**Product**
An air-powered bench press with two work stations that bonds heat transfers to the fronts of baseball caps.

**Who needs it**
Cap decorators and small print shops. One operator dresses a cap while another is being pressed.

**Goals and targets**
- Caps of head size 54 to 58 cm; artwork up to 130 x 60 mm
- 120 caps an hour at 15 s pressing time
- Temperature settable to 220 °C; ready at 180 °C within 15 minutes
- At least 1.4 kN pressing force at 6 bar, adjustable
- Pulling a cap taut takes no more than 30 N by hand
- Hot tool and cap forms come off by hand for cleaning or exchange

**Safety**
- Start with both hands or by foot; letting go before contact lifts the hot tool
- A hand caught under the closing hot tool makes it reverse
- Loss of air must not drop the hot tool
- Electrical equipment to IEC 60204-1, with emergency stop

**Limits**
- Space, with everything that moves but without leads and foot control: 950 wide, 850 deep, 750 mm high
- Mass up to 75 kg; two people lift it
- Stands on a workbench and can be bolted down with M8

**Supplies**
- 240 V single phase through an IEC C14 inlet, 4 A at most, because other machines share the circuit
- Dry shop air, G1/4 connection, 6 bar normal; 8 bar must do no harm

**Business**
- 150 machines a year
- Middle of the market: cost matters, but so do years of daily use
- The maker is a small machine builder with sheet-metal, welding, machining and coating work in reach, and the usual suppliers of castings, mouldings, springs, rubber, pneumatics and electrics

## Design

**One heater for two caps**

At 120 caps an hour each cap gets 30 s, and 15 s of that is pressing. Dressing has to overlap pressing, so something must change places.

Two fixed heads would be simplest, but a cap heater needs about 600 W. Two draw 1,200 W / 240 V = 5 A, over the 4 A limit. One heater it is.

The stations could slide under a fixed head. That needs no pivot under load, but the cap being dressed then moves with the operator's fingers on it. I let the head swing and keep both stations still.

The stations stand 40° each side of centre at 376 mm radius. With the head at one station, the other cap's centre is 376 x sin 80° = 370 mm from the head's centreline, 279 mm from its side plate. At 25° each side that falls to 197 mm, and the tensioner grips already reach 125 mm out.

**How much force, and how it closes**

The brief asks for 1.4 kN at 6 bar. A 50 mm cylinder gives 1,963 mm² x 0.6 = 1,180 N; a 63 mm one gives 3,117 x 0.6 = 1,870 N. I take the standard 63 x 80. The hot face meets the bare pad after 58 mm, which leaves 22 mm of stroke.

Full force must not act on a hand. During closing both sides of the piston get air, so only the 20 mm rod's area pushes: 314 x 0.6 = 188 N, plus the heater's weight. The rod side is vented only when a sensor reports the platen within an estimated 4 mm of the pad. At rest the valve lifts the heater, and a pilot-operated check valve holds it up if the air fails.

**Carrying a force that hangs on a pivot**

The price of a swinging head is bending. At 8 bar the cylinder gives 2,490 N, and 2,490 x 0.376 = 936 N m reaches the pivot.

- The kingpin is C45, 50 mm at its lower bearing. At the 49.4 mm grinding relief, 936,000 / 11,850 mm³ = 79 MPa.
- Two taper roller bearings, 30210 and 30208, carry tilt and lift together and can be set free of play.
- The column is 133 x 4 mm tube: 936,000 / 50,800 mm³ = 18 MPa.
- Each arm is a welded box of two 5 mm side plates, a 4 mm cover and the 4 mm base plate. It sees about 30 MPa beside the column.

The pin seats in two 8 mm plates, at the column's top and 100 mm lower. Both seats are bored in line after welding, because welding pulls them out of true. The bearing seats in the hub are also bored after welding.

**Turning the head through 80°**

A 166 mm crank under the head needs 2 x 166 x sin 40° = 213 mm of travel, so a 25 x 220 round cylinder fits. It lies behind the rear plate and pushes a slider on a 12 mm rail; a 164 mm link joins slider and crank. The rail takes the side load that would bend the rod. Two stop bolts, one for each station, centre the head, so the weldment need not be exact.

**Heating the cap and nothing else**

The heated platen is aluminium with a 74 mm radius, the same as the padded form below, so the faces are concentric at contact. Its arch is 10 mm thick and carries a curved 600 W mica element. Four stainless tube posts join it to the aluminium carrier. They conduct about 4 x 16 x 46e-6 / 0.038 = 0.08 W/K, or 8 W per 100 K; the stainless M6 screws inside them add about half as much. Their necks have 0.6 mm play all round in the carrier, because the platen grows 94.4 mm x 23.6e-6 x 200 K = 0.45 mm at each post. Above lie a stainless mount plate, 12 mm of glass laminate and the rod plate.

Two hand knobs in open slots and two lever-locked plugs release the heater to the front.

**Noticing a hand**

A stainless guard floats round the heater on three sprung shoulder screws and can rise 10 mm. The first millimetre or so opens microswitches at both ends, two channels each, and the press reverses. At 80 mm/s and an estimated 100 ms the ram would run on 8 mm, nearly all of the 9 mm left. The check valve's throttle therefore slows the closing to 20 mm/s, and the ram runs on 2 mm.

The hot face stands 4.5 mm below the guard's front arch, so that a level cap peak does not trip it. That has a cost, named below.

**Pulling the cap taut**

The strap hooks under two sliding wings on a plate that a spring pulls over centre. Near its worst point the spring pulls about 60 N on an 18 mm arm. At a grip 71 mm from the pivot that is 15 N.

**Making 150 a year**

No stamping tool, casting die or mould pays at this volume.

- Frame and head are mostly laser-cut S235, welded and powder coated, with flat plates wherever possible.
- The head's covers are folded from sheet, with tabs and clinch nuts so that they come off from outside.
- Most small pins and bushes are turned from free-cutting bar.
- Heated platen, carrier and lower platens are milled from aluminium plate or bar.
- Cylinders, valves, bearings, rail, relays, buttons, pedal and knobs are bought.

**Putting it together**

1. Weld and coat frame and head; bolt in the kingpin and fit the feet with the frame on its back.
2. Fit tensioners and padded platens; lower the head, fit the upper bearing cone and set the lock nut.
3. Fit the swing drive, then the electrical plate and press cylinder.
4. Wire the heater open on the bench, close its guard and hang it on the ram.
5. Connect the front panel on its service loops, set the stops and close the covers.

**Check against the brief**

- Artwork 130 x 60 mm: met for size; the weaker squeeze at its ends, named below, is to be tested. The hot face covers about 150 mm of arc, and the pad is 68 mm deep at its crown.
- Cap sizes 54 to 58: to be tested. The strap pull is estimated at 17 N on a 58 but only 7 N on a 54.
- 120 caps an hour: to be tested. The machine needs at least 2 + 2.9 + 15 + 0.7 = 20.6 s; closing at 80 mm/s would make that 18.4 s. A gentler swing adds to it; dressing sets the rest.
- 220 °C: to be tested. The element's cut-out opens at 260 °C.
- 180 °C in 15 minutes: to be tested. The 0.5 kg platen alone needs 0.5 x 900 x 160 / 600 = 120 s.
- 1.4 kN: met, 1,870 N at 6 bar, adjustable at a panel regulator.
- 30 N by hand: met by calculation, 15 N.
- Removal by hand: met for heater and cap forms.
- Both-hand or foot start: met. A pedal beside the buttons means this is no certified two-hand control.
- Lift on release before contact: met by calculation. A cycle that held itself from the sensor's report on would miss the last 4 mm, which take 4 / 20 = 0.2 s. The control therefore takes over only 0.4 s after the report, and the throttle is locked once set.
- Reversal on a caught hand: missed in one case. A finger flat on the pad meets the hot face before the guard. Low force and hold-to-run limit the harm; the burn risk remains. Closing at 20 mm/s, the ram runs on only 2 mm; even so the guard's arches must reach 1 + 2 x 2 = 5 mm below the hot face, which allows for twice that run-on. Keeping peak and crown clear is to be worked out. Nor does the guard sense a sideways blow. On the first machine the swing's regulator and throttles are turned down until the push and the blow measured at the guard are harmless, with the head still reaching its stops; whether both can be had is to be tested. Each later machine is set to the same push and swing time. Run-on and the last 4 mm are timed on each machine.
- Loss of air: met by the check valve with the heater up; a loss in mid-stroke is to be tested.
- IEC 60204-1: to be tested. An emergency stop is fitted.
- Space: met, about 850 x 740 x 650 mm over the whole swing, within 950 x 850 x 750.
- Mass: met, 62 kg of the 75 allowed.
- Bench bolts: met, two 9 mm holes. They matter: about 135 N sideways on a handle is estimated to tip the loose press, so the instructions call for bolting it down before use.
- 4 A: met, 2.5 A for the heater and about 0.3 A for the rest.
- Mains and air connections: met, with a bought C14 inlet and a filter with a G1/4 port.
- 8 bar: met for the pivot, column and arms. The pin's 79 MPa compares with a yield of about 305 for normalised C45. The column's 18 MPa, and about 50 MPa where the tensioner's pivot slot weakens the arms' uprights, compare with 235 for S235. The rest of the load path is to be tested.
- Years of daily use: not shown. Fatigue at the pin's relief and the stitched welds is to be worked out before release, and pads, springs and moving leads need an endurance run.
- Middle price: not costed; parts and labour at 150 a year must be added up before release.

Two more points stay open. The open gap over the bare pad is only 58 mm, so a slipped transfer is best straightened with the head away. A sign beside the emergency stop says so, but the burn risk stays; the buyer is still to be asked whether a longer stroke and a wider gap are wanted. And the platen comes straight down, so 50° round the side the pad is squeezed only cos 50° = 64% as much as at the crown. If transfers bond poorly there, the pad must become thicker toward its sides.

The guard's longer reach is not yet in the model that follows and holds up its release, as do the trial of the swing, the fatigue sums and the costing.

design.py (build123d, millimetres) builds the pieces and their assembly, and ends with product, the parts list, where each made piece names the folder of its shop programs. Its other words: bodies: what moves as one, the first standing still; joins: how the copies of a body hold; joints: a tree, each at 0 in the pose drawn; after: joints that move first; stops: copies that meet at the end of a range; loops: pins that close a linkage; followers: pushed along until they touch; springs: their two ends; cables: drawn only; order: each copy with the way it comes from, and how far; show: about six seconds of the product at work; along: threaded on before the wire is fixed; beside: lies by the product; yearly: how many are made in a year; spec: the ratings, loads, sizes and flows of such a product; drives: what moves each axis; tools: tool points with their payload; harnesses: wires and cables with their ends, holds and runs, cut to length. Part 1 of 6:

FILE: design.py
"""Pneumatic two-station cap heat press with a swinging head."""
from math import asin, cos, degrees, radians, sin, sqrt, tan

from build123d import *


# The pivot is the z axis. Arms, stations and head are laid out along -y and turned to their place; _R is a distance from the pivot.
STATION_ANGLE = 40
PRESS_R = 376
SIDES = (1, -1)

# Frame
FOOT_D, FOOT_H, FOOT_R = 32, 15, 380
REAR_FOOT, BENCH_BOLT = (100, 155), (72, 140)
BASE_T = 4
BASE_TOP = FOOT_H + BASE_T
TOE_R, TOE_OUTER, TOE_INNER, BASE_FRONT = 397, 49, 58, -216
BASE_WAIST_R, BASE_HIP = 92, 97
BASE_REAR, BASE_HOLE = [(116, 140, 15), (116, 178, 20)], 90
ARM_T, ARM_IN = 5, 39.5
ARM_OUT = ARM_IN + ARM_T
ARM_TOP, ARM_END_R, ARM_COVER_R, ARM_COVER_T = 81, 360, 326, 4
HOLDER_BACK_R, HOLDER_NOSE_R, HOLDER_CHIN, HOLDER_TOP = 307, 419, 157, 204
HOLDER_NECK_R, HOLDER_KNEE = 355, 100
HOLDER_SLOT_R, HOLDER_SLOT_W, HOLDER_ENTRY = (346, 380), 11, 10.5  # the carrier's bushes lift out through the entry
INNER_LEG_R, OUTER_LEG_R = (88, 70), (75, 67)  # front edge of the upright leg, at its foot and its top
COLUMN_D, COLUMN_WALL, COLUMN_TOP = 133, 4, 384
CAP_T = 8
CAP_TOP = COLUMN_TOP + CAP_T
WEB_Z = 284  # lower seat of the kingpin
RIB_X, PLATE_T = 45, 5
BEAM_Y, BEAM_HALF, BEAM_TOP = 112, 354, 405
BEAM_BACK = BEAM_Y + PLATE_T
BEAM_HOLES = [(321.5, 310.5, 5), (282, 306, 9.5), (239, 301.5, 15.5), (192, 296.5, 24), (137, 291, 31)]
BEAM_FOOT, BEAM_ARMPIT, BEAM_TIP, CRANK_GAP = 91, (113, 257), 310, 117
BEAM_SLOT, BEAM_SLOTS_AT, BEAM_SLOT_GRID = (20, 4), (265, 391.5), (28, 11, 3, 2)  # a grid is two pitches and two counts
BAR_D, BAR_L, BAR_Y, BAR_Z = 15, 386, 165, 109
LID_T, LID_SCREW, LID_CORNER, LID_TAB, LID_TAB_DROP = 3, (332, 148), (250, 215), (316, 349), 60
COVER_T = 1.5
REAR_COVER_HALF, REAR_COVER_Y, REAR_COVER_Z = 345, 188, 319
END_VENT, END_VENTS_AT, END_VENT_GRID = (14, 2.5), (-32, 41), (22, 12, 2, 6)
HOSE_NOTCHES, HOSE_NOTCH_DEEP = [(-22, 10), (2, 9), (72, 12)], 14  # place and width; a hose fills each notch, so no finger passes
INLET_CUT_OUT = (27.5, 47.5)
COVER_SEAM, COVER_POST_D = 200, 12  # the inlet cover, right of the seam, stays on when the swing drive is serviced
COVER_POSTS = [post for s in SIDES for post in ((s * 325, 331), (COVER_SEAM + s * 15, 398))]
INLET_AT, PEDAL_SOCKET_AT, SOCKET_LUG = (322, 368), (-110, 139, 321.5), (30, 3)
ROCKER_Y, ROCKER_TILT = 14, 9
INLET_PINS, ROCKER_TABS = [(-7, -15.5), (7, -15.5), (0, -11.5)], (8, 7)  # IEC 60320 C14, seen from outside with earth up: live on the left, neutral, earth
PEDAL_PLUG_L = 48
LID_CONDUIT, GLAND_HOLE = (306, 152), 20.5  # M20 glands
RATING_Y, RATING_SIZE, RATING_PITCH = -170, (88, 66), (78, 56)

# Pivot
KINGPIN_D, KINGPIN_NECK, KINGPIN_TOP, KINGPIN_WASHER = 50, 40, 550, 64
KINGPIN_PLAY, KINGPIN_LEAD, CONE_GRIP = 0.04, 2, 0.02  # foot f7, bearing seats m6
KINGPIN_DRAW, KINGPIN_WASHER_T = 2, 8  # the foot ends inside the welded web, so the washer bears on the web alone
LOWER_BEARING, LOWER_BEARING_Z = (50, 90, 21.75, 20, 17), 406  # 30210: bore, outside, width, cone, cup
UPPER_BEARING, UPPER_BEARING_Z = (40, 80, 19.75, 18, 16), 502  # 30208
HUB_D, HUB_NECK, HUB_BORE, HUB_Z, HUB_TOP, CUP_GRIP = 104, 92, 73, 394, 532, 0.04  # seats P7; the bore is the shoulder of the 30208
CAGE_ROOM = (81, 4)  # shoulder of the 30210, and free depth beside its cage
LOWER_SEAL, UPPER_SEAL, SLEEVE_H = (70, 90, 12), (60, 80, 8), 12  # shaft, bore, width
SLEEVE_Z = UPPER_BEARING_Z + UPPER_BEARING[2]
GRIND_RELIEF, NUT_RELIEF = (2, 0.3), (529, 3, 37.7)  # width, depth; height, width, diameter
GREASE_Z, GREASE_D, NIPPLE_TAP, KINGPIN_TAP = 495, 4, 10, 36

# Swing drive
CRANK_R, CRANK_T, CRANK_TIP, CRANK_ROOT, CRANK_PLAY = 166, 8, 12, (32, 40), 1.5
CRANK_Z = BEAM_TOP - CRANK_PLAY - CRANK_T
HOOD_T, HOOD_H, HOOD_NOSE, HOOD_POST, HOOD_PLAY = 1, 14, (62, -26), (75, 28), 3  # hood and column cap box the crank in
CRANK_PIN = (-CRANK_R * sin(radians(STATION_ANGLE)), CRANK_R * cos(radians(STATION_ANGLE)))
SWING_TRAVEL = -2 * CRANK_PIN[0]
SWING_STROKE, SWING_EYE_X, SWING_Y, SWING_Z = 220, -294, 155, 356
SWING_BODY = SWING_STROKE + 76  # ISO 6432 size 25: rear pivot to the nose's shoulder
SWING_PORTS = (-8.5, 20.5 - SWING_BODY)
LINK_L, LINK_W, LINK_T, LINK_Z = 164, 18, 6, 376
PIN_D, CRANK_PIN_NECK, CRANK_PIN_CLIP = 7.94, LINK_Z + LINK_T + 1.2 - CRANK_Z, (LINK_Z - 1.45 - CRANK_Z, LINK_Z - 0.7 - CRANK_Z)
RELIEFS = {5: (1.9, 1.6), 8: (3.15, 2)}  # root radius and width behind a thread
POST_D = 20
SLIDER_X = CRANK_PIN[0] + sqrt(LINK_L**2 - (SWING_Y - CRANK_PIN[1]) ** 2)
LINK_SWING = degrees(asin((SWING_Y - CRANK_PIN[1]) / LINK_L) + asin((CRANK_R - SWING_Y) / LINK_L))
SLIDER_L, SLIDER_DEEP = 30, 27
GUIDE_T, GUIDE_BOLT_Z, GUIDE_LOBE = 8, 372, 10
GUIDE_BOLTS = [(x, GUIDE_BOLT_Z) for x in (70, 169, 214)]
RAIL_X, RAIL_L, RAIL_PITCH = 162, 255, 25  # miniature rail 12
RAIL_HOLES = [(k - 4.5) * RAIL_PITCH for k in range(10)]
RAIL_W, RAIL_SEAT = 12, (13, 1)  # width and depth of the milled seat; the rail lies against its lower edge
RAIL_Y = BEAM_BACK + GUIDE_T - RAIL_SEAT[1]
RAIL_STOPS, RAIL_STOP_HOLE = [(RAIL_X + s * (RAIL_L / 2 + 2.5), SWING_Z) for s in SIDES], 3.97
BLOCK_H, BLOCK_HOLES = 13, [(x, y) for x in (-7.5, 7.5) for y in (-10, 10)]
STOP_X, STOP_Z, STOP_T, STOP_FOOT, STOP_ARM = 128, 397.5, 14, (-6.5, 11), (7, 19, 26)  # foot and arm count from its screw
STOP_BOLT_Y, STOP_BOLT_L, STOP_FACE = 135.5, 35, CRANK_TIP - CRANK_PIN[0]
SWING_VALVE_Z = 231
SWING_BARREL = 26.5
SWING_SENSOR_XS = [SWING_EYE_X + SWING_BODY / 2 + 6 + s * SWING_TRAVEL / 2 for s in SIDES]  # over the piston at the left and the right station
SHIELD_X, SHIELD_Y, SHIELD_Z = 289, 139, (343, 399)
TIE_H, HOSE_Z = 4.5, 331
BEAM_TIES = {"beam outer": (250, HOSE_Z), "beam inner": (120, HOSE_Z), "hose inner": (-80, HOSE_Z), "hose outer": (-190, HOSE_Z), "valve drop": (66, 300), "coil left": (-66, 292)}
FRAME_EARTH, COVER_EARTH, LID_EARTH, STUD_FLANGE = (322, 358), (302, 335), (272, 130), 1

# Head
HEAD_IN, SIDE_T, CHEEK_T = 87, 4, 2
HEAD_OUT = HEAD_IN + SIDE_T
FLOOR_Z, FLOOR_T, FLOOR_FRONT, HEAD_REAR = 419, 8, -425, 55
FLOOR_TOP = FLOOR_Z + FLOOR_T
DECK_Z, DECK_T, BULKHEAD_Y = 488, 5, -73
DECK_TOP = DECK_Z + DECK_T
BROW = [(-267, 630), (-312, 639), (-360, 646), (-410, 649), (-450, 648), (-474, 642), (-490, 627), (-503, 601), (-516, 565), (-523, 529), (-524, 492), (-519, 454), (-512, 428)]
CHIN = [BROW[-1], (-507, 421.5), (-498, FLOOR_Z)]
CHEEK_BACK = [(-451, FLOOR_Z), (-461, 459), (-464, 497), (-452, 534), (-420, 562), (-381, 580), (-353, 602), (-321, 618), (-293, 625), (-267, 627)]
CHEEK_SLOTS = [((-354, 626), (-354, 621)), ((-370, 632), (-370, 611)), ((-385, 635), (-384, 600)), ((-402, 637), (-397, 588)), ((-418, 637), (-409, 579)), ((-433, 633), (-422, 583)), ((-449, 625), (-436, 587)), ((-463, 613), (-453, 590)), ((-475, 600), (-471, 592))]
NAPE = (69, 567)
COVER_SCREWS = [(-277, 615), (24, 556)]
PANEL_SCREWS = [(-334, 621), (-445, 434)]
HANDLE_AT, HANDLE_PITCH, HANDLE_LEAN, HANDLE_D, HANDLE_RISE = (-471, 515.5), 117, 7, 15, 45
HANDLE_HOLES = [(HANDLE_AT[0] + s * HANDLE_PITCH / 2 * sin(radians(HANDLE_LEAN)), HANDLE_AT[1] + s * HANDLE_PITCH / 2 * cos(radians(HANDLE_LEAN))) for s in SIDES]
BUTTON_AT, BUTTON_HOLE = (-435, 523), 22.3  # 22 mm device
RESET_AT = (-305, 545)  # on the right side
SOCKET_AT, SOCKET_PITCH, HOOD_BORE = (-275, 462), 30, 14
LEVER_RIVETS = (13, 24)  # out from the wall
SOCKET_HOLE, SOCKET_BACK, SOCKET_POLES = 21, 6, 7  # the last pole is earth
PLUG_ENTRIES = {1: (24, 68, 55), -1: (26, 54, 18)}  # forward, out from the wall, lean outward
BADGE_AT, BADGE_PITCH, BADGE_T = (-141, 540), 100, 1.5
BADGE_CORNER, BADGE_TIP, BADGE_WAIST = (40, 25.5), 70, 23
FILTER_X, FILTER_Y, FILTER_TOP, FILTER_W = -117, -21, 542, 40
FILTER_PORT_Z, FILTER_TUBE_Y = FILTER_TOP - 10, FILTER_Y - 34
FILTER_SCREW_Z, FILTER_BOSS_Z, FILTER_PITCH = 553, 518, 22
PRESS_VALVE_AT, VALVE_PLATE_PITCH = (-121, 501), 28
HEAD_CONDUIT = (37, 526)  # behind the pivot, where the swing hardly changes the conduit's span
PANEL_Y, PANEL_BOTTOM, PANEL_KNEE, PANEL_TOP, PANEL_LEAN = -499, 420, 520, 640, 14
PANEL_HALF = HEAD_IN - 0.5  # covers and their tabs slide in between the coated side plates
ESTOP_Z, DIAL_X, DIAL_Z = 490, 47, 453.5
SIGN_AT, SIGN = (58, 498), (48, 34, 0.5)  # tells to swing the head away before a transfer is straightened
GAUGE_HOLE, REGULATOR_HOLE = 40.5, 28.5
BAFFLE_AT, BAFFLE_FLAT, BAFFLE_LEAF, BAFFLE_DEEP, BAFFLE_DROOP = (60, -478), 12, 31, 30, 6
SOLE_VENT_X, SOLE_VENT, SOLE_VENT_GRID = 44, (18, 3), (7, 1, 3, 1)  # cool air comes in and the buzzer sounds out
SCREEN_UP, SCREEN = 66, (96, 54)  # up the slope from the knee
OVERLAY_UP, OVERLAY = 64, (162, 103, 0.5)
BOARD, BOARD_CORNER, BOARD_PITCH, BOARD_STAND = (140, 80, 1.6), 2, (130, 70), 12
BOARD_PLUGS = {"control": (60, 0), "trunk": (-59, 0), "probe": (-44, 28), "start": (-25, -31), "screen": (0, -32), "stroke": (20, -31)}  # J1 to J6, seen from behind
GEAR_Y, GEAR_SIZE, GEAR_PITCH, FLOOR_WINDOW = -190, (150, 220, 3), (136, 206), (116, 196)
DIN_Y, DIN_L, DIN_PITCH = -190, 100, 84  # 35 x 7.5 rail
RAIL_DEVICE_Z = FLOOR_TOP + GEAR_SIZE[2] + 2
TERMINAL, TERMINAL_TIERS = (5.2, 47.7, 42, 33.4, 31.5), (18, 30)  # width, height, depth, nose, shoulder; heights of the entries
TERMINAL_XS = [TERMINAL[0] * k - 8 for k in range(4)]  # live, neutral, two for earth
SAFETY_X, SAFETY, SAFETY_TIERS, SAFETY_PITCH = -22, (22.5, 100, 115, 80, 95), (72, 90), 5
RELAY_AT, RELAY_PITCH = (-10, -274), 47.6
SUPPLY_AT, SUPPLY_PITCH = (15, -108), 55
HEAD_EARTH, PANEL_EARTH, ROOF_EARTH = (62, -362), (22, -436), (45, 190)
ROOF, ROOF_SEAM = [(HEAD_REAR + 2, 566), (-250, 624.5)], (-317, 634)
REAR_VENT, REAR_VENT_Z, REAR_VENT_GRID = (28, 3), 528, (36, 10, 4, 5)
RIGHT_TIES = {"trunk rear": (-95, 565), "trunk middle": (-230, 575), "trunk front": (-360, 580), "probe": (-372, 552), "roof earth": (-150, 532),
              "air rear": (-165, 495), "reset": (-195, 524)}
LEFT_TIES = {"loom front": (-360, 580), "loom middle": (-255, 580), "loom rear": (-165, 575), "valve lead": (-218, 550), "lift": (-248, 494), "press": (-248, 516)}
TIE_TURNS = {"valve drop": -80, "roof earth": 90, "valve lead": -90}
FLOOR_TIES, DECK_TIE, GEAR_TIE = {"floor rear": (-62, -335), "floor front": (-62, -405)}, (60, -60), (64, -268)
CONTACT_DEEP, CONTACT_PITCH, RELAY_TERMINALS = 47, (10, 28), (49, 25.4)
DISPLAY, DISPLAY_SOCKET = (106, 67, 5), 4.5

# Air fittings
PIPE = {"G1/8": (9.73, 0.907, 6, 13), "G1/4": (13.16, 1.337, 8, 17), "G3/8": (16.66, 1.337, 9, 20)}  # ISO 228: diameter, pitch, length, flats
ELBOW_MOUTH, STRAIGHT_MOUTH, THROTTLE_MOUTH = (21, 0, 14), 16, 34
TEE_AT, TEE_R, TEE_REACH, TEE_HOLE = (-10, -56), 6.5, 20, (10, -10)
TEE_SCREW = (TEE_AT[0] + TEE_HOLE[0], TEE_AT[1] + TEE_HOLE[1])
VALVE_L, VALVE_H, VALVE_W, VALVE_PILOT, VALVE_COVER = {1: 60, 2: 80}, 27, 18, 12, 5  # G1/8 spool valves, with their two coils at one end and at both
VALVE_HOLES, VALVE_EXHAUST = [(s * 8, -9) for s in SIDES], 16
VALVE_OUTLETS = {2: 9.5, 4: -9.5}  # by their ISO 11727 numbers: coil 12 switches port 2, coil 14 port 4
PRESS_OUTLETS, SWING_OUTLETS = (2, 4), (4, 2)  # the ports that feed each cylinder's rod side and cap side
COIL_L, COIL_PLUG, COIL_GLAND_L, COIL_GLAND_Y = 26, (25, 26), 8, 27.5
REGULATOR_PORT, GAUGE_BACK = -36, -28
PILOT_MOUTH, PILOT_TEE = (0, 17, 28), (24, 11, 16)  # the tee's length, its branch's place and reach

# Press cylinder and heater
PRESS_STROKE, PRESS_BORE, PRESS_SQUARE, PRESS_SPIGOT = 80, 63, 56.5, 45  # ISO 15552 size 63
PRESS_BODY, PRESS_CAP, PRESS_W = PRESS_STROKE + 121, 40.5, 75
PRESS_PORTS = (-PRESS_CAP / 2, PRESS_CAP / 2 - PRESS_BODY)
SENSOR_SLOT, SENSOR_LIP, STROKE_SENSOR_L, SENSOR_SCREW_Y = (3, 6.4), (1, 5.2), 24, -8  # T-slot: depth and width, and the same at its lips
GUIDE_ROD, GUIDE_ROD_D, GUIDE_ROD_L, GUIDE_THREAD_L, GUIDE_BUSH_D = (40, 50), 15, 145, 14, 21  # from the piston rod
STUDS = [(0, -37), (51, 35), (-51, 35)]
MOUNT_Z, MOUNT_T, BARRIER_T, ROD_PLATE_T = 356, 3, 12, 3
ROD_PLATE_Z = MOUNT_Z + MOUNT_T + BARRIER_T
ROD_PLATE_TOP = ROD_PLATE_Z + ROD_PLATE_T
ROD_PLATE_OUTLINE, MOUNT_OUTLINE = [(0, -54, 10), (62, 33, 10), (62, 61, 10)], [(83, -47, 3), (83, 36, 3), (64, 54, 4)]
BARRIER_BACK = 57
ROD_LOCK = (17, 26, 2)  # bore, outside, height when tight
HEATER_KNOB_X = 72
CARRIER_Z, CARRIER_RIM, CARRIER_HALF, CARRIER_PAD = 340, 352, 102, (160, 76, 5)
CARRIER_OUTLINE = [(12, -61.5, 5), (24, -58, 12), (CARRIER_HALF, -58, 4), (CARRIER_HALF, 58, 4)]
CARRIER_GAP = (50, 3.5)  # width and depth of the air gap over the platen's crown
HOT_R, HOT_CROWN, HOT_WALL, HOT_DEEP, HOT_LIP = 74, 324, 10, 90, (80, 287)  # the face stands proud of the guard's arch, which so clears a cap's peak
HOT_AXIS = HOT_CROWN - HOT_R
HOT_BOTTOM, HOT_FLANGE, HOT_HALF, HOT_FILLET = 291, 301, 94, 6
ELEMENT_T, ELEMENT_DEEP, ELEMENT_ANGLE, ELEMENT_PINS, ELEMENT_PIN_DEEP = 2.5, 84, 50, [(0, -30), (0, 30)], 6
MAT_T, MAT_ANGLE, LEAD_ANGLE, LEAD_NOTCH = 2, 48, 38, (12, 30)  # the mat is squeezed from 3 mm and keeps the element pressed on
CLAMP_R, CLAMP_T, CLAMP_HALF, CLAMP_DEEP, CLAMP_ANGLE, CLAMP_NOTCH = HOT_R + HOT_WALL + ELEMENT_T + MAT_T, 1, 97, 122, 48, (77.5, 30)
POSTS, POST_TUBE, POST_COLLAR = [(x, y) for x in (-86, 86) for y in (-39, 39)], (10, 6.4), (14, 3)
POST_HOLE, POST_SINK, POST_LAND = 10, 14, 6  # in the carrier: hole, counterbore and the thickness left under it
POST_PLAY = (0.6, 0.1)  # round each post's neck and along it: the hot platen grows 0.45 at each post, and slides
POST_Z, POST_TOP = HOT_FLANGE + CLAMP_T, CARRIER_Z + POST_LAND + POST_PLAY[1]
SENSOR_X, SENSOR_Y = 86, 12  # cut-out and probe on the platen's flanges
HOT_EARTH, GUARD_EARTH, EARTH_TAG_T, LOCK_WASHER = (-83, 25), (136, 24), 0.8, (4.3, 8, 0.5)
GUARD_T, GUARD_HALF, GUARD_DEEP, GUARD_H, GUARD_BROW = 1, 108, 128, 62.5, 24.5
GUARD_TOP = CARRIER_RIM + GUARD_T
GUARD_WINDOW = [(84.5, -48.5, 4), (84.5, 37, 4), (63.5, 58.5, 4)]  # it rises round mount plate and barrier
GUARD_LIFT = 10  # about 1 trips the switches, the rest lets the ram stop
REAR_ARCH_R = CLAMP_R + CLAMP_T  # the rear wall stays clear of the cap's crown
GUARD_SCREWS, GUARD_SHOULDER = [(0, -56), (92, 28), (-92, 28)], 20
FRONT_RIVET, TOP_RIVET, GUARD_RIVET_HOLE = (99, -42), (99, -12), 4.3
REAR_RIVET = (49, -40)
BOX_SEAM, FRONT_TAB, TOP_TAB, TAB_EDGE = 1.5, 24, 14, 7
TAB_POCKET = (88, 20, 5)  # in the carrier: its inner end, width and depth
GUARD_SPRING = (8.5, 0.8, 7, 28)  # outside, wire, coils, free length: the guard folds a peak down, and trips at about 20 N
BOX_TIP, BOX_HEEL, BOX_BACK, BOX_GLAND = 154.5, 131.5, 38, (133, -12)
BOX_TOP = GUARD_TOP - GUARD_T
BOX_CEILING = BOX_TOP - GUARD_T
BOX_COVER_T, BOX_COVER_W, BOX_COVER_X, BOX_COVER_SCREWS = 3, 31, 114, (-50, -30)  # one closes each end of the guard from below
GLAND_H, GLAND_SEAT, FITTING_H = 19, 7, 29
SWITCH_YS, SWITCH_Z, SWITCH_PITCH, SWITCH_T, SWITCH_TAGS = (10, -44), 344, 9.5, 6.4, (-8, 0.8, 8)  # at each end one switch for each channel
CLIP_Y, CLIP_Z, CLIP_DROP, CLIP_BORE, CLIP_T, CLIP_W = -16, 343.5, 9, 3, 1, 6
PLUNGER_X, PLUNGER_TRAVEL = -2.5, 0.9

# Stations
PLATEN_FRONT_R, PLATEN_DEEP, PLATEN_Z, PLATEN_RISE, PLATEN_R, PLATEN_LEAN = 417.5, 80, 216, 40, 64, 14
PAD_T, PAD_DEEP, PAD_CROWN, PAD_ANGLE = 10, 77, 68, 66
PLATEN_MID_R = PLATEN_FRONT_R - PLATEN_DEEP / 2
PLATEN_PINS = [(-33, -30), (-29, 30), (33, -30), (33, 30)]  # one stands in, so the platen fits one way round
PLATEN_KNOBS = [(0, -27), (0, 27)]
SADDLE_T, SADDLE_PLAY, SADDLE_TAB = 4, 0.5, 24
SADDLE_HALF = ARM_IN - SADDLE_PLAY
SADDLE_OUTLINE = [(0, -54, 110), (46, -37, 3), (46, 50, 3)]
PLATEN_GAP = PLATEN_Z - HOLDER_TOP - SADDLE_T
SADDLE_KNOB, PIVOT_KNOB = (-370, 185), (-316, 89)
SLOT_BUSH_D, SLOT_BUSH_L, GUIDE_SLEEVE_L = 10, ARM_T - 2 * SADDLE_PLAY, ARM_T + 3 * SADDLE_PLAY
SADDLE_TRAVEL = [s * SLOT_BUSH_D / 2 - r - SADDLE_KNOB[0] for s, r in zip(SIDES, HOLDER_SLOT_R[::-1])]
PIVOT, PIVOT_SLOT, TENSION_SWING = (-350, 86), 8.5, 99
TENSION_LEAN, TENSION_T, TENSION_DROP, TENSION_AHEAD = 18, 4, 46, 12  # the middle of the plate's face, from the pivot
TENSION_HALF, TENSION_LOW, TENSION_EAR = 40, -22, (21, 29)
LEVER_IN, LEVER_HOLE, LEVER_EYE, LEVER_ARM, LEVER_HEEL, LEVER_KNEE = 47, 8, 10.5, (28, 41.5), 17, 51
LEVER_OUT, LEVER_PLAY = LEVER_IN + TENSION_T, 0.5
GRIP_ROOT, GRIP_UP, GRIP_AHEAD = 57, 84, 48  # from the middle of the plate's face
TANG_L, TANG_W = 50, 13
BARBS, BARB_PITCH, BARB_DEEP = 3, 8, 1
SPRING_NOTCH, SPRING_NOTCH_UP, NUT_NOTCH = 18, 19, (20, 14)
TENSION_SCREW, WING_KNOB_X, WING_TRAVEL = (32.5, 14), 17, 14
WING_T, WING_W, WING_L, WING_FOLD, WING_SWEEP = 4, 41, 27, 24.2, 30
TONGUE_W, TONGUE_TAIL, GUIDE_BAR = 18, 6, 10
TONGUE_SLOT, STUD_SLOT = (TONGUE_W + 0.5, WING_T + 0.4), (8, WING_T + 1.5)
SPRING_POST_R, SPRING_POST_DROP = 321, 10  # the eye hangs below the arm cover's top, so that the spring goes over centre at 90 degrees, past the smallest cap
SPRING_POST_L, SPRING_POST_H, SPRING_POST_T, SPRING_POST_HOLE = 24, 7, 2, 3
SPRING_SLOT_R, SPRING_SLOT_W, SPRING_SLOT_DEEP = 309, 12, 22
SPRING_D, SPRING_WIRE, SPRING_COILS, SPRING_FREE = 10, 1.5, 23.25, 52
SPRING_HOLE, SPRING_HOLE_UP = 5.5, 4
PRESS_GAP = HOT_CROWN - PLATEN_Z - PLATEN_RISE - PAD_T

# Pedal
PEDAL_AT, PEDAL_TURN = (48, -404), 60  # stands clear of the left arm
PEDAL_W, PEDAL_TAIL_W, PEDAL_L, PEDAL_H, PEDAL_SOLE, PEDAL_BOX = 128, 104, 228, 138, 11, 70
TREADLE_PIVOT, CATCH_Y, PEDAL_ROLLER = (0, 112, 42), 44, (0, 53, 17.5)
TREAD_STUD, TREAD_AT, TREAD_GRID = (2.5, 1.8, 0.8), (23, 59), (9, 9, 3, 9)  # radius at foot and top, height
TREADLE_RIBS, PEDAL_BOSS = 44, (163, 40, 38, 1)  # the ribs' pitch; the round boss on the lid: place, radius at foot and top, height
PEDAL_LEAD, LEAD_COIL_AT, LEAD_COIL = 2500, (-105, 300), (78, 7, 4)  # it reaches the floor; the spare lies coiled behind the column: radius, pitch, turns
PEDAL_GLAND, CABLE_GLAND_H = (PEDAL_TAIL_W / 2, 190, 15), 22

X, Y, Z = Vector(1, 0, 0), Vector(0, 1, 0), Vector(0, 0, 1)
UP = (Align.CENTER, Align.CENTER, Align.MIN)
DOWN = (Align.CENTER, Align.CENTER, Align.MAX)


def outline(*corners):
    """A face through corners (x, y) or (x, y, radius)."""
    points, runs = [Vector(*c[:2]) for c in corners], []
    for k, corner in enumerate(corners):
        p = points[k]
        if len(corner) < 3 or not corner[2]:
            runs.append([p])
            continue
        a, b = (points[k - 1] - p).normalized(), (points[(k + 1) % len(points)] - p).normalized()
        half, r = radians(a.get_angle(b)) / 2, corner[2]
        runs.append([p + a * (r / tan(half)), p + (a + b).normalized() * (r / sin(half) - r), p + b * (r / tan(half))])
    edges = []
    for before, run in zip(runs[-1:] + runs, runs):
        if (run[0] - before[-1]).length > 1e-6:
            edges.append(Edge.make_line(before[-1], run[0]))
        if len(run) == 3:
            edges.append(Edge.make_three_point_arc(*run))
    face = Face(Wire(edges))
    return face if face.normal_at().Z > 0 else -face


def symmetric(*half):
    """A face from the corners of its +x half."""
    return outline(*half, *[(-c[0], *c[1:]) for c in half[::-1] if c[0]])


def folded(t, r, *path):
    """The section of a sheet t thick that lies left of path, bent with the inside radius r."""
    points = [Vector(*p) for p in path]
    ways = [(b - a).normalized() for a, b in zip(points, points[1:])]
    near, far = [], []
    for p, a, b in zip(points, ways[:1] + ways, ways + ways[-1:]):
        q, turn = p + Z.cross(a + b) * (t / (1 + a.dot(b))), a.cross(b).Z
        radii = (0, 0) if abs(turn) < 1e-9 else (r + t, r) if turn > 0 else (r, r + t)
        near.append((p.X, p.Y, radii[0]))
        far.append((q.X, q.Y, radii[1]))
    return outline(*near, *far[::-1])


def sector(inner, outer, half_angle):
    """Part of a ring, to both sides of +y."""
    arcs = [Edge.make_three_point_arc(*[turned((0, r), a) for a in (-half_angle, 0, half_angle)]) for r in (outer, inner)]
    return Face(Wire([*arcs, *[Edge.make_line(arcs[0] @ end, arcs[1] @ end) for end in (0, 1)]]))


def turned(point, angle):
    c, s = cos(radians(angle)), sin(radians(angle))
    return (point[0] * c - point[1] * s, point[0] * s + point[1] * c, *point[2:])


def grid(pitch, x=0, y=0):
    return [(x + a * pitch[0] / 2, y + b * pitch[1] / 2) for a in SIDES for b in SIDES]


def pair(pitch, x=0, y=0):
    return [(x + s * pitch / 2, y) for s in SIDES]


def both(point):
    return [(s * point[0], point[1]) for s in SIDES]


def drill(d, points, plane=Plane.XY, depth=None):
    """Holes in the part being built: right through, or from the plane down to depth."""
    with Locations(*[plane.location * Pos(*p) for p in points]):
        Cylinder(d / 2, depth or 2000, align=DOWN if depth else Align.CENTER, mode=Mode.SUBTRACT)


def lathe(*profile, mode=Mode.ADD):
    """Revolves the profile (radius, z) into the part being built."""
    revolve(Plane.XZ * outline(*profile), Axis.Z, mode=mode)


def groove(root, z0, z1):
    lathe((root, z0), (root + 10, z0), (root + 10, z1), (root, z1), mode=Mode.SUBTRACT)


def prism(face, plane, start, end, mode=Mode.ADD):
    """Extrudes the face, drawn on the plane, from start to end along its normal."""
    extrude(plane.offset(start) * face, end - start, dir=plane.z_dir, mode=mode)


def hexagon(flats):
    return outline(*[turned((flats / sqrt(3), 0), 60 * k) for k in range(6)])


def block(x0, x1, y0, y1, z0, z1, mode=Mode.ADD):
    with Locations(((x0 + x1) / 2, (y0 + y1) / 2, (z0 + z1) / 2)):
        Box(abs(x1 - x0), abs(y1 - y0), abs(z1 - z0), mode=mode)


def facing(x, y, z, way=Z, across=None):
    """A plane at a point; its x is the machine's x, or y on a side wall."""
    return Plane((x, y, z), x_dir=across or (Y * way.X if abs(way.X) > 0.99 else X), z_dir=way)


def at(x, y, z, way=Z, across=None):
    return facing(x, y, z, way, across).location


# Frame


def foot_places():
    return [turned((0, -FOOT_R), s * STATION_ANGLE) for s in SIDES] + both(REAR_FOOT)


def make_base_plate():
    a = radians(STATION_ANGLE)
    crotch_r = (-BASE_FRONT - TOE_INNER * sin(a)) / cos(a)
    arm = [(-TOE_INNER, -crotch_r, 30), (-TOE_INNER, -TOE_R, 20), (TOE_OUTER, -TOE_R, 20), (TOE_OUTER, -BASE_WAIST_R, 30)]
    with BuildPart() as plate:
        extrude(symmetric(*[turned(p, STATION_ANGLE) for p in arm], (BASE_HIP, BEAM_BACK + PLATE_T, 15), *BASE_REAR), BASE_T)
        drill(8.5, foot_places())
        drill(9, both(BENCH_BOLT))  # for M8 bolts through the bench
        drill(BASE_HOLE, [(0, 0)])  # reaches the kingpin's screw
        drill(3.4, grid(RATING_PITCH, 0, RATING_Y))
    return plate.part


def arm_plate(leg_r):
    root = -sqrt((COLUMN_D / 2) ** 2 - ARM_IN**2)
    slot_back, slot_front = (-r for r in HOLDER_SLOT_R)
    slot_low, slot_high = SADDLE_KNOB[1] - HOLDER_SLOT_W / 2, SADDLE_KNOB[1] + HOLDER_SLOT_W / 2
    with BuildPart() as plate:
        with BuildSketch():
            add(outline((root, BASE_TOP), (root, COLUMN_TOP), (-leg_r[1], COLUMN_TOP, 8), (-leg_r[0], ARM_TOP, 16), (-HOLDER_BACK_R, ARM_TOP, 14), (-HOLDER_BACK_R, HOLDER_TOP, 17),
                        (slot_front + HOLDER_ENTRY, HOLDER_TOP), (slot_front + HOLDER_ENTRY, slot_high), (slot_back, slot_high, 1), (slot_back, slot_low, 1), (slot_front, slot_low, 1), (slot_front, HOLDER_TOP),
                        (-HOLDER_NOSE_R, HOLDER_TOP, 1), (-HOLDER_NOSE_R, HOLDER_CHIN, 17), (-HOLDER_NECK_R, HOLDER_CHIN, 25), (-ARM_END_R, HOLDER_KNEE), (-ARM_END_R, BASE_TOP)))
            SlotCenterPoint((-ARM_END_R, PIVOT[1]), PIVOT, PIVOT_SLOT, mode=Mode.SUBTRACT)  # the tensioner's bush slides in here
        extrude(amount=ARM_T)
        drill(7.5, [PIVOT_KNOB])
    return plate.part


def make_inner_arm_plate():
    return arm_plate(INNER_LEG_R)


def make_outer_arm_plate():
    return arm_plate(OUTER_LEG_R)


def make_arm_cover():
    with BuildPart() as cover:
        prism(folded(ARM_COVER_T, 6, (-55, 0), (-ARM_COVER_R, 0), (-ARM_COVER_R, BASE_TOP - ARM_TOP)), Plane.YZ, -ARM_IN, ARM_IN)
        drill(COLUMN_D, [(0, 0)])
        block(-SPRING_SLOT_W / 2, SPRING_SLOT_W / 2, -ARM_COVER_R, -SPRING_SLOT_R, -SPRING_SLOT_DEEP, 0, Mode.SUBTRACT)  # the tensioner's spring passes here
    return cover.part


def make_column():
    with BuildPart() as tube:
        Cylinder(COLUMN_D / 2, COLUMN_TOP - BASE_TOP, align=UP)
        drill(COLUMN_D - 2 * COLUMN_WALL, [(0, 0)])
    return tube.part


def make_column_web():
    with BuildPart() as web:
        Cylinder(COLUMN_D / 2 - COLUMN_WALL - 0.1, CAP_T, align=UP)
        drill(KINGPIN_D, [(0, 0)])  # bored in line with the cap
    return web.part


def make_column_cap():
    front = [turned((s * (ARM_OUT + 1), -OUTER_LEG_R[1] - 1, 2), STATION_ANGLE) for s in (-1, 1)]
    with BuildPart() as cap:
        extrude(symmetric(*front, (HOOD_POST[0] + 2, 5, 20), (CRANK_GAP + 2.5, BEAM_Y)), CAP_T)  # its rear is the floor under the crank
        drill(KINGPIN_D, [(0, 0)])
        drill(4.5, both(HOOD_POST))
    return cap.part


def make_column_rib():
    root = sqrt((COLUMN_D / 2) ** 2 - RIB_X**2)
    with BuildPart() as rib:
        block(root, BEAM_Y, BASE_TOP, COLUMN_TOP, 0, PLATE_T)
    return rib.part


def make_rear_plate():
    with BuildPart() as plate:
        with BuildSketch():
            add(symmetric((BEAM_FOOT, BASE_TOP), (*BEAM_ARMPIT, 6), (BEAM_HALF, BEAM_TIP, 20), (BEAM_HALF, BEAM_TOP), (CRANK_GAP, BEAM_TOP, 10), (CRANK_GAP, CRANK_Z - CRANK_PLAY, 1)))
            with Locations(BEAM_SLOTS_AT):
                with GridLocations(*BEAM_SLOT_GRID):
                    SlotOverall(*BEAM_SLOT, mode=Mode.SUBTRACT)
        extrude(amount=PLATE_T)
        for x, z, d in BEAM_HOLES:
            drill(d, both((x, z)))
        drill(8.5, both((STOP_X, STOP_Z)) + GUIDE_BOLTS)
        drill(3, [(x, SWING_VALVE_Z + z) for x, z in VALVE_HOLES])  # M3
    return plate.part


def make_bar_gusset():
    with BuildPart() as gusset:
        extrude(outline((BEAM_BACK, BASE_TOP), (BAR_Y + 8, BASE_TOP), (BAR_Y + 17, BAR_Z + 12, 14), (BEAM_BACK, BAR_Z + 40)), PLATE_T)
        drill(BAR_D + 0.2, [(BAR_Y, BAR_Z)])
    return gusset.part


def make_carrying_bar():
    with BuildPart() as bar:
        Cylinder(BAR_D / 2, BAR_L)
        chamfer(bar.edges().filter_by(GeomType.CIRCLE), 1)
    return bar.part


def lug(reach, hole):
    with BuildPart() as plate:
        extrude(symmetric((10, -reach), (10, 11, 6)), PLATE_T)
        drill(hole, [(0, 0)])
    return plate.part


def make_lid_lug():
    return lug(LID_SCREW[1] - BEAM_BACK, 5)


def make_cylinder_lug():
    return lug(SWING_Y - BEAM_BACK, 8)  # H7


def make_socket_lug():
    half, t = SOCKET_LUG[0] / 2, SOCKET_LUG[1]
    with BuildPart() as plate:
        extrude(symmetric((half, BEAM_BACK - PEDAL_SOCKET_AT[1]), (half, half, 6)), t)
        drill(12.2, [(0, 0)])
    return plate.part


def make_cover_post():
    length = REAR_COVER_Y - COVER_T - BEAM_BACK
    with BuildPart() as post:
        Cylinder(COVER_POST_D / 2, length, align=UP)
        chamfer(post.edges().group_by(Axis.Z)[-1], 0.5)
        drill(5, [(0, 0)], Plane.XY.offset(length), 16)  # M5
    return post.part


def make_lid():
    front, tab_y = BEAM_Y - LID_T, BEAM_Y - 2 * LID_T
    with BuildPart() as lid:
        extrude(symmetric((BEAM_HALF, front, 2), (BEAM_HALF - 4, REAR_COVER_Y + 3, 3), (*LID_CORNER, 100)), LID_T)
        block(LID_TAB[0] - 2, LID_TAB[1] + 2, front, BEAM_Y + 1.5, 0, LID_T, Mode.SUBTRACT)  # bend reliefs
        prism(folded(LID_T, 3, (BEAM_Y + 5, LID_T), (tab_y, LID_T), (tab_y, -LID_TAB_DROP)), Plane.YZ, *LID_TAB)
        fillet(lid.edges().filter_by(Axis.Y).group_by(Axis.Z)[0], 8)
        drill(5.5, both(LID_SCREW))
        drill(10.5, [(SWING_EYE_X, SWING_Y)])
        drill(GLAND_HOLE, [LID_CONDUIT])
    return lid.part


def beam_cover(s):
    """The tray from the seam to the right (1) or the left (-1) end of the beam."""
    half, deep, high, relief = REAR_COVER_HALF, BEAM_BACK - REAR_COVER_Y, BEAM_TOP - REAR_COVER_Z, 2 * COVER_T + 0.5
    seam = COVER_SEAM + s * 0.5
    with BuildPart() as cover:
        prism(folded(COVER_T, COVER_T, *[(s * half, deep), (s * half, 0), (seam, 0)][::s]), Plane.XY, relief, high)
        prism(folded(COVER_T, COVER_T, (deep, 0), (0, 0), (0, 10)), Plane.YZ, *sorted((seam, s * (half - relief))))
        with BuildSketch(Plane.YZ):
            with Locations(END_VENTS_AT):
                with GridLocations(*END_VENT_GRID):
                    SlotOverall(*END_VENT)
        extrude(amount=s * half, mode=Mode.SUBTRACT)
        drill(5.5, [(x, z - REAR_COVER_Z) for x, z in COVER_POSTS if s * (x - seam) > 0], Plane.XZ)
    return cover.part


def make_inlet_cover():
    with BuildPart() as cover:
        add(beam_cover(1))
        with BuildSketch(Plane.XZ):
            with Locations((INLET_AT[0], INLET_AT[1] - REAR_COVER_Z)):
                RectangleRounded(*INLET_CUT_OUT, 1)  # IEC 60320 C14 inlet
        extrude(amount=COVER_T, mode=Mode.SUBTRACT)
    return cover.part


def make_rear_cover():  # carries no wire
    deep, (x, y, _), half = BEAM_BACK - REAR_COVER_Y, PEDAL_SOCKET_AT, SOCKET_LUG[0] / 2 - 3
    with BuildPart() as cover:
        add(beam_cover(-1))
        with BuildSketch():
            add(outline((x - half, deep), (x + half, deep), (x + half, y + half - REAR_COVER_Y, 8), (x - half, y + half - REAR_COVER_Y, 8)))  # the pedal socket's lug closes this
            for hose_x, wide in HOSE_NOTCHES:
                with Locations((hose_x, deep)):
                    SlotOverall(2 * HOSE_NOTCH_DEEP, wide, rotation=90)
        extrude(amount=COVER_T, mode=Mode.SUBTRACT)
    return cover.part


def make_inlet_shield():  # parts the mains tabs from the swing drive
    with BuildPart() as shield:
        extrude(folded(COVER_T, COVER_T, (COVER_T, SHIELD_Y - REAR_COVER_Y + COVER_T), (COVER_T, 0), (-16, 0)), SHIELD_Z[1] - SHIELD_Z[0])
    return shield.part


def make_rating_plate():
    with BuildPart() as plate:
        with BuildSketch():
            RectangleRounded(*RATING_SIZE, 2)
        extrude(amount=1)
        drill(3.3, grid(RATING_PITCH))
    return plate.part


# Pivot and swing drive


def make_kingpin():
    shank, r, neck = (KINGPIN_D - KINGPIN_PLAY) / 2, (KINGPIN_D + CONE_GRIP) / 2, (KINGPIN_NECK + CONE_GRIP) / 2
    foot, collar, step, relief, top = (z - CAP_TOP for z in (WEB_Z + KINGPIN_DRAW, LOWER_BEARING_Z, UPPER_BEARING_Z - 2, NUT_RELIEF[0], KINGPIN_TOP))
    seal, thread, seat, (wide, deep) = LOWER_SEAL[0] / 2, KINGPIN_NECK / 2, collar + LOWER_BEARING[3] + 1, GRIND_RELIEF
    with BuildPart() as pin:
        lathe((0, foot), (shank - 1, foot), (shank, foot + KINGPIN_LEAD), (shank, 0), (seal - 1, 0), (seal, 3), (seal, collar - 0.5), (seal - 0.5, collar), (r, collar), (r, seat), (r - 1.5, seat + 5),
              (neck + 1.5, step), (neck, step), (neck, relief), (thread, relief + 1), (thread, top - 1.2), (thread - 1.2, top), (0, top))  # M40 x 1.5 above
        for z, root in ((-wide, shank), (collar, r), (step, neck)):
            groove(root - deep, z, z + wide)
        groove(NUT_RELIEF[2] / 2, relief, relief + NUT_RELIEF[1])
        drill(12, [(0, 0)], facing(0, 0, foot, -Z), KINGPIN_TAP)  # M12
        drill(6, [(0, 0)], Plane.XY.offset(top), NIPPLE_TAP)  # M6
        drill(5, [(0, 0)], Plane.XY.offset(top), KINGPIN_TOP - GREASE_Z + GREASE_D)  # grease runs to the room between the bearings
        drill(GREASE_D, [(0, GREASE_Z - CAP_TOP)], Plane.YZ.offset(r), r)
    return pin.part


def make_seal_sleeve():
    bore, r = KINGPIN_NECK / 2 + 0.05, UPPER_SEAL[0] / 2
    with BuildPart() as sleeve:
        lathe((bore + 0.5, 0), (r - 0.7, 0), (r, 2), (r, SLEEVE_H - 0.5), (r - 0.5, SLEEVE_H), (bore + 0.5, SLEEVE_H), (bore, SLEEVE_H - 0.5), (bore, 0.5))
    return sleeve.part


def make_kingpin_washer():
    with BuildPart() as washer:
        Cylinder(KINGPIN_WASHER / 2, KINGPIN_WASHER_T, align=UP)
        drill(13, [(0, 0)])
    return washer.part


def make_hub():  # the seats are bored after welding
    low, high, top, step = LOWER_BEARING_Z + LOWER_BEARING[2] - HUB_Z, UPPER_BEARING_Z - HUB_Z, HUB_TOP - HUB_Z, FLOOR_TOP + 9 - HUB_Z
    big, small = (LOWER_BEARING[1] - CUP_GRIP) / 2, (UPPER_BEARING[1] - CUP_GRIP) / 2
    r, neck, bore, (room, deep) = HUB_D / 2, HUB_NECK / 2, HUB_BORE / 2, CAGE_ROOM
    with BuildPart() as hub:
        lathe((big + 0.6, 0), (r - 0.5, 0), (r, 0.5), (r, step), (neck, step + r - neck), (neck, top - 0.5), (neck - 0.5, top),
              (small + 0.6, top), (small, top - 1.5), (small, high), (bore, high), (bore, low + deep), (room / 2, low + deep), (room / 2, low), (big, low), (big, 1.5))
    return hub.part


def make_crank():  # at each station one flat of its tip lies square on the stop bolt
    a = radians(STATION_ANGLE)
    with BuildPart() as crank:
        with BuildSketch():
            Circle(HUB_D / 2 + 10)
            add(symmetric(CRANK_ROOT, (CRANK_TIP, CRANK_R + CRANK_TIP * tan(a / 2), 4), (0, CRANK_R + CRANK_TIP / sin(a), 2)))
        extrude(amount=CRANK_T)
        drill(HUB_D + 0.3, [(0, 0)])
        drill(8, [(0, CRANK_R)])  # M8
    return crank.part


def make_crank_hood():  # keeps fingers from the crank and its slot in the rear plate
    nose, rear, notch = Vector(*HOOD_NOSE), BEAM_Y - LID_T - 1, HUB_D / 2 + HOOD_PLAY
    way = (Vector(CRANK_GAP + HOOD_T, BEAM_Y) - nose).normalized()
    length, inward = (rear - 1 - nose.Y) / way.Y, Z.cross(way) * 3 * HOOD_T
    front, back = nose + inward, nose + way * length + inward
    with BuildPart() as hood:
        prism(folded(HOOD_T, HOOD_T, (0, 0), (0, HOOD_H), (-3 * HOOD_T, HOOD_H)), Plane(nose, x_dir=way.cross(Z), z_dir=-way), -length, 0)
        mirror(about=Plane.YZ)
        prism(symmetric((front.X, front.Y), (back.X, back.Y)), Plane.XY, HOOD_H - HOOD_T, HOOD_H)
        with BuildSketch():
            SlotCenterPoint((0, -notch), (0, 0), 2 * notch)
        extrude(amount=HOOD_H, mode=Mode.SUBTRACT)
        drill(STANDOFFS[4], both(HOOD_POST))
    return hood.part


def make_crank_pin():
    r, top, (clip_low, clip_high) = PIN_D / 2, CRANK_T, CRANK_PIN_CLIP
    with BuildPart() as pin:
        lathe((0, clip_low - 2), (r - 0.6, clip_low - 2), (r, clip_low - 1.4), (r, CRANK_PIN_NECK), (4, 0), (4, top - 0.8), (3.2, top), (0, top))  # M8 above
        groove(3, clip_low, clip_high)  # DIN 6799 size 6
        groove(RELIEFS[8][0], 0, RELIEFS[8][1])
        prism(hexagon(FLATS[8]), Plane.XY, CRANK_PIN_NECK, 0)
    return pin.part


def make_link():
    with BuildPart() as link:
        with BuildSketch():
            with Locations((LINK_L / 2, 0)):
                SlotCenterToCenter(LINK_L, LINK_W)
        extrude(amount=LINK_T)
        drill(10, [(0, 0), (LINK_L, 0)])  # H7
    return link.part


def make_slider():
    seat = RAIL_Y + BLOCK_H - SWING_Y
    top = LINK_Z - 1 - SWING_Z
    with BuildPart() as slider:
        block(-SLIDER_L / 2, SLIDER_L / 2, seat, seat + SLIDER_DEEP, -14, top)
        drill(10, [(0, 0)], Plane.YZ)  # M10 x 1.25
        drill(6, [(0, 0)], Plane.XY.offset(top), top)  # M6
        drill(3.4, BLOCK_HOLES, Plane.XZ)
    return slider.part


def make_guide_plate():
    start, end, low, high, top = RAIL_STOPS[1][0] - 6, RAIL_STOPS[0][0] + 6, SWING_Z - 13, SWING_Z + 13, GUIDE_BOLT_Z + GUIDE_LOBE
    inner, middle, outer = (x for x, _ in GUIDE_BOLTS)
    lobe = lambda right, left: [(right + GUIDE_LOBE + 6, high, 4), (right + GUIDE_LOBE, top, 4), (left - GUIDE_LOBE, top, 4), (left - GUIDE_LOBE - 6, high, 4)]
    with BuildPart() as plate:
        extrude(outline((start, low, 2), (end, low, 2), (end, high, 2), *lobe(outer, middle), *lobe(inner, inner), (start, high, 2)), GUIDE_T)
        drill(8, GUIDE_BOLTS)  # M8
        block(start, end, SWING_Z - RAIL_W / 2, SWING_Z - RAIL_W / 2 + RAIL_SEAT[0], 0, RAIL_SEAT[1], Mode.SUBTRACT)
        drill(3, [(RAIL_X + x, SWING_Z) for x in RAIL_HOLES])  # M3, bed of a miniature rail 12
        drill(RAIL_STOP_HOLE, RAIL_STOPS)
    return plate.part


def make_cylinder_post():
    eye = SWING_Z + 8.2 - BEAM_TOP
    with BuildPart() as post:
        lathe((0, 15), (4, 15), (5, 14), (5, 0), (POST_D / 2, 0), (POST_D / 2, eye), (PIN_D / 2, eye), (PIN_D / 2, eye - 23), (3, eye - 24), (0, eye - 24))  # M10 above
    return post.part

def make_swing_stop():  # its bolt is set to centre the head
    (toe, foot), (inner, outer, reach) = STOP_FOOT, STOP_ARM
    with BuildPart() as stop:
        extrude(outline((toe, 0), (outer, 0), (outer, reach, 1), (inner, reach, 1), (inner, foot, 3), (toe, foot, 1)), STOP_T / 2, both=True)
        drill(8, [(0, 0)], Plane.XZ)  # M8
        drill(6, [(STOP_BOLT_Y - BEAM_BACK, 0)], Plane.YZ)  # M6
    return stop.part


# Head


def side_plate():
    with BuildPart() as plate:
        with BuildSketch() as shape:
            with BuildLine():
                Spline(*BROW)
                ThreePointArc(*CHIN)
                Polyline(CHIN[-1], (HEAD_REAR + 3, FLOOR_Z), NAPE, BROW[0])
            make_face()
            fillet(shape.vertices().sort_by(Axis.X)[-1], 20)
        extrude(amount=SIDE_T)
        drill(5.5, COVER_SCREWS + PANEL_SCREWS)
        drill(6.6, HANDLE_HOLES)
        drill(BUTTON_HOLE, [BUTTON_AT])
        drill(SOCKET_HOLE, [SOCKET_AT])
        drill(3, [(SOCKET_AT[0], SOCKET_AT[1] + s * SOCKET_PITCH / 2) for s in SIDES])  # M3
    return plate.part


def make_left_side_plate():
    with BuildPart() as plate:
        add(side_plate())
        drill(4, pair(FILTER_PITCH, FILTER_Y, FILTER_SCREW_Z))  # M4
        drill(4.5, pair(VALVE_PLATE_PITCH, *PRESS_VALVE_AT))
        drill(3.4, pair(BADGE_PITCH, *BADGE_AT))
        drill(10, [(FILTER_TUBE_Y, FILTER_PORT_Z)])
    return plate.part


def make_right_side_plate():
    with BuildPart() as plate:
        add(side_plate())
        drill(GLAND_HOLE, [HEAD_CONDUIT])
        drill(BUTTON_HOLE, [RESET_AT])
    return plate.part


def make_head_floor():
    with BuildPart() as floor:
        extrude(symmetric((HEAD_IN, FLOOR_FRONT), (HEAD_IN, HEAD_REAR + 3)), FLOOR_T)
        drill(HUB_D + 0.3, [(0, 0)])
        drill(PRESS_SPIGOT + 0.2, [(0, -PRESS_R)])  # ISO 15552 size 63 mounting
        drill(9, grid((PRESS_SQUARE, PRESS_SQUARE), 0, -PRESS_R))
        drill(GUIDE_BUSH_D, [(GUIDE_ROD[0], GUIDE_ROD[1] - PRESS_R)])  # H7
        drill(4, grid(GEAR_PITCH, 0, GEAR_Y))  # M4
        with BuildSketch():
            with Locations((0, GEAR_Y)):
                RectangleRounded(*FLOOR_WINDOW, 15)  # the gear plate cools through here
        extrude(amount=FLOOR_T, mode=Mode.SUBTRACT)
    return floor.part


def make_head_deck():
    with BuildPart() as deck:
        extrude(symmetric((HEAD_IN, BULKHEAD_Y), (HEAD_IN, HEAD_REAR - 1)), DECK_T)
        drill(HUB_NECK + 0.3, [(0, 0)])
        drill(3, [TEE_SCREW])  # M3
    return deck.part


def make_bulkhead():
    with BuildPart() as wall:
        extrude(symmetric((HEAD_IN - 7, 0), (HEAD_IN, 7), (HEAD_IN, DECK_TOP - FLOOR_TOP)), SIDE_T)
    return wall.part


def side_tabs(a, b, screw, width=18):
    """Folds a tab for a clinch nut down from each edge of the cover's face that runs from a to b (y, z)."""
    along = (Vector(0, *b) - Vector(0, *a)).normalized()
    inward, to_screw = X.cross(along), Vector(0, *screw) - Vector(0, *a)
    drop = to_screw.dot(inward)
    for s in SIDES:
        plane = Plane(Vector(0, *a) + along * to_screw.dot(along), x_dir=X * s, z_dir=(X * s).cross(inward))
        prism(outline((PANEL_HALF - 4, -1), (HEAD_IN, -1), (HEAD_IN, 2), (PANEL_HALF - 4, 2)), plane, -width / 2 - COVER_T, width / 2 + COVER_T, Mode.SUBTRACT)
        prism(folded(COVER_T, COVER_T, (PANEL_HALF - 6, 0), (PANEL_HALF, 0), (PANEL_HALF, drop + 8)), plane, -width / 2, width / 2)
    drill(CLINCH_NUTS[5][0], [screw], Plane.YZ)


def make_top_cover():
    path = [(HEAD_REAR + 2, FLOOR_TOP + 0.5), *ROOF, ROOF_SEAM]
    with BuildPart() as cover:
        prism(folded(COVER_T, COVER_T, *path), Plane.YZ, -PANEL_HALF, PANEL_HALF)
        side_tabs(path[2], path[3], COVER_SCREWS[0])
        side_tabs(path[1], path[2], COVER_SCREWS[1])
        with BuildSketch(facing(0, HEAD_REAR + 2, REAR_VENT_Z, Y)):
            with GridLocations(*REAR_VENT_GRID):
                SlotOverall(*REAR_VENT)
        extrude(amount=-COVER_T, mode=Mode.SUBTRACT)
    return cover.part


FASCIA = facing(0, PANEL_Y, 0, -Y)
SLOPE = facing(0, PANEL_Y, PANEL_KNEE, Vector(0, -cos(radians(PANEL_LEAN)), sin(radians(PANEL_LEAN))))
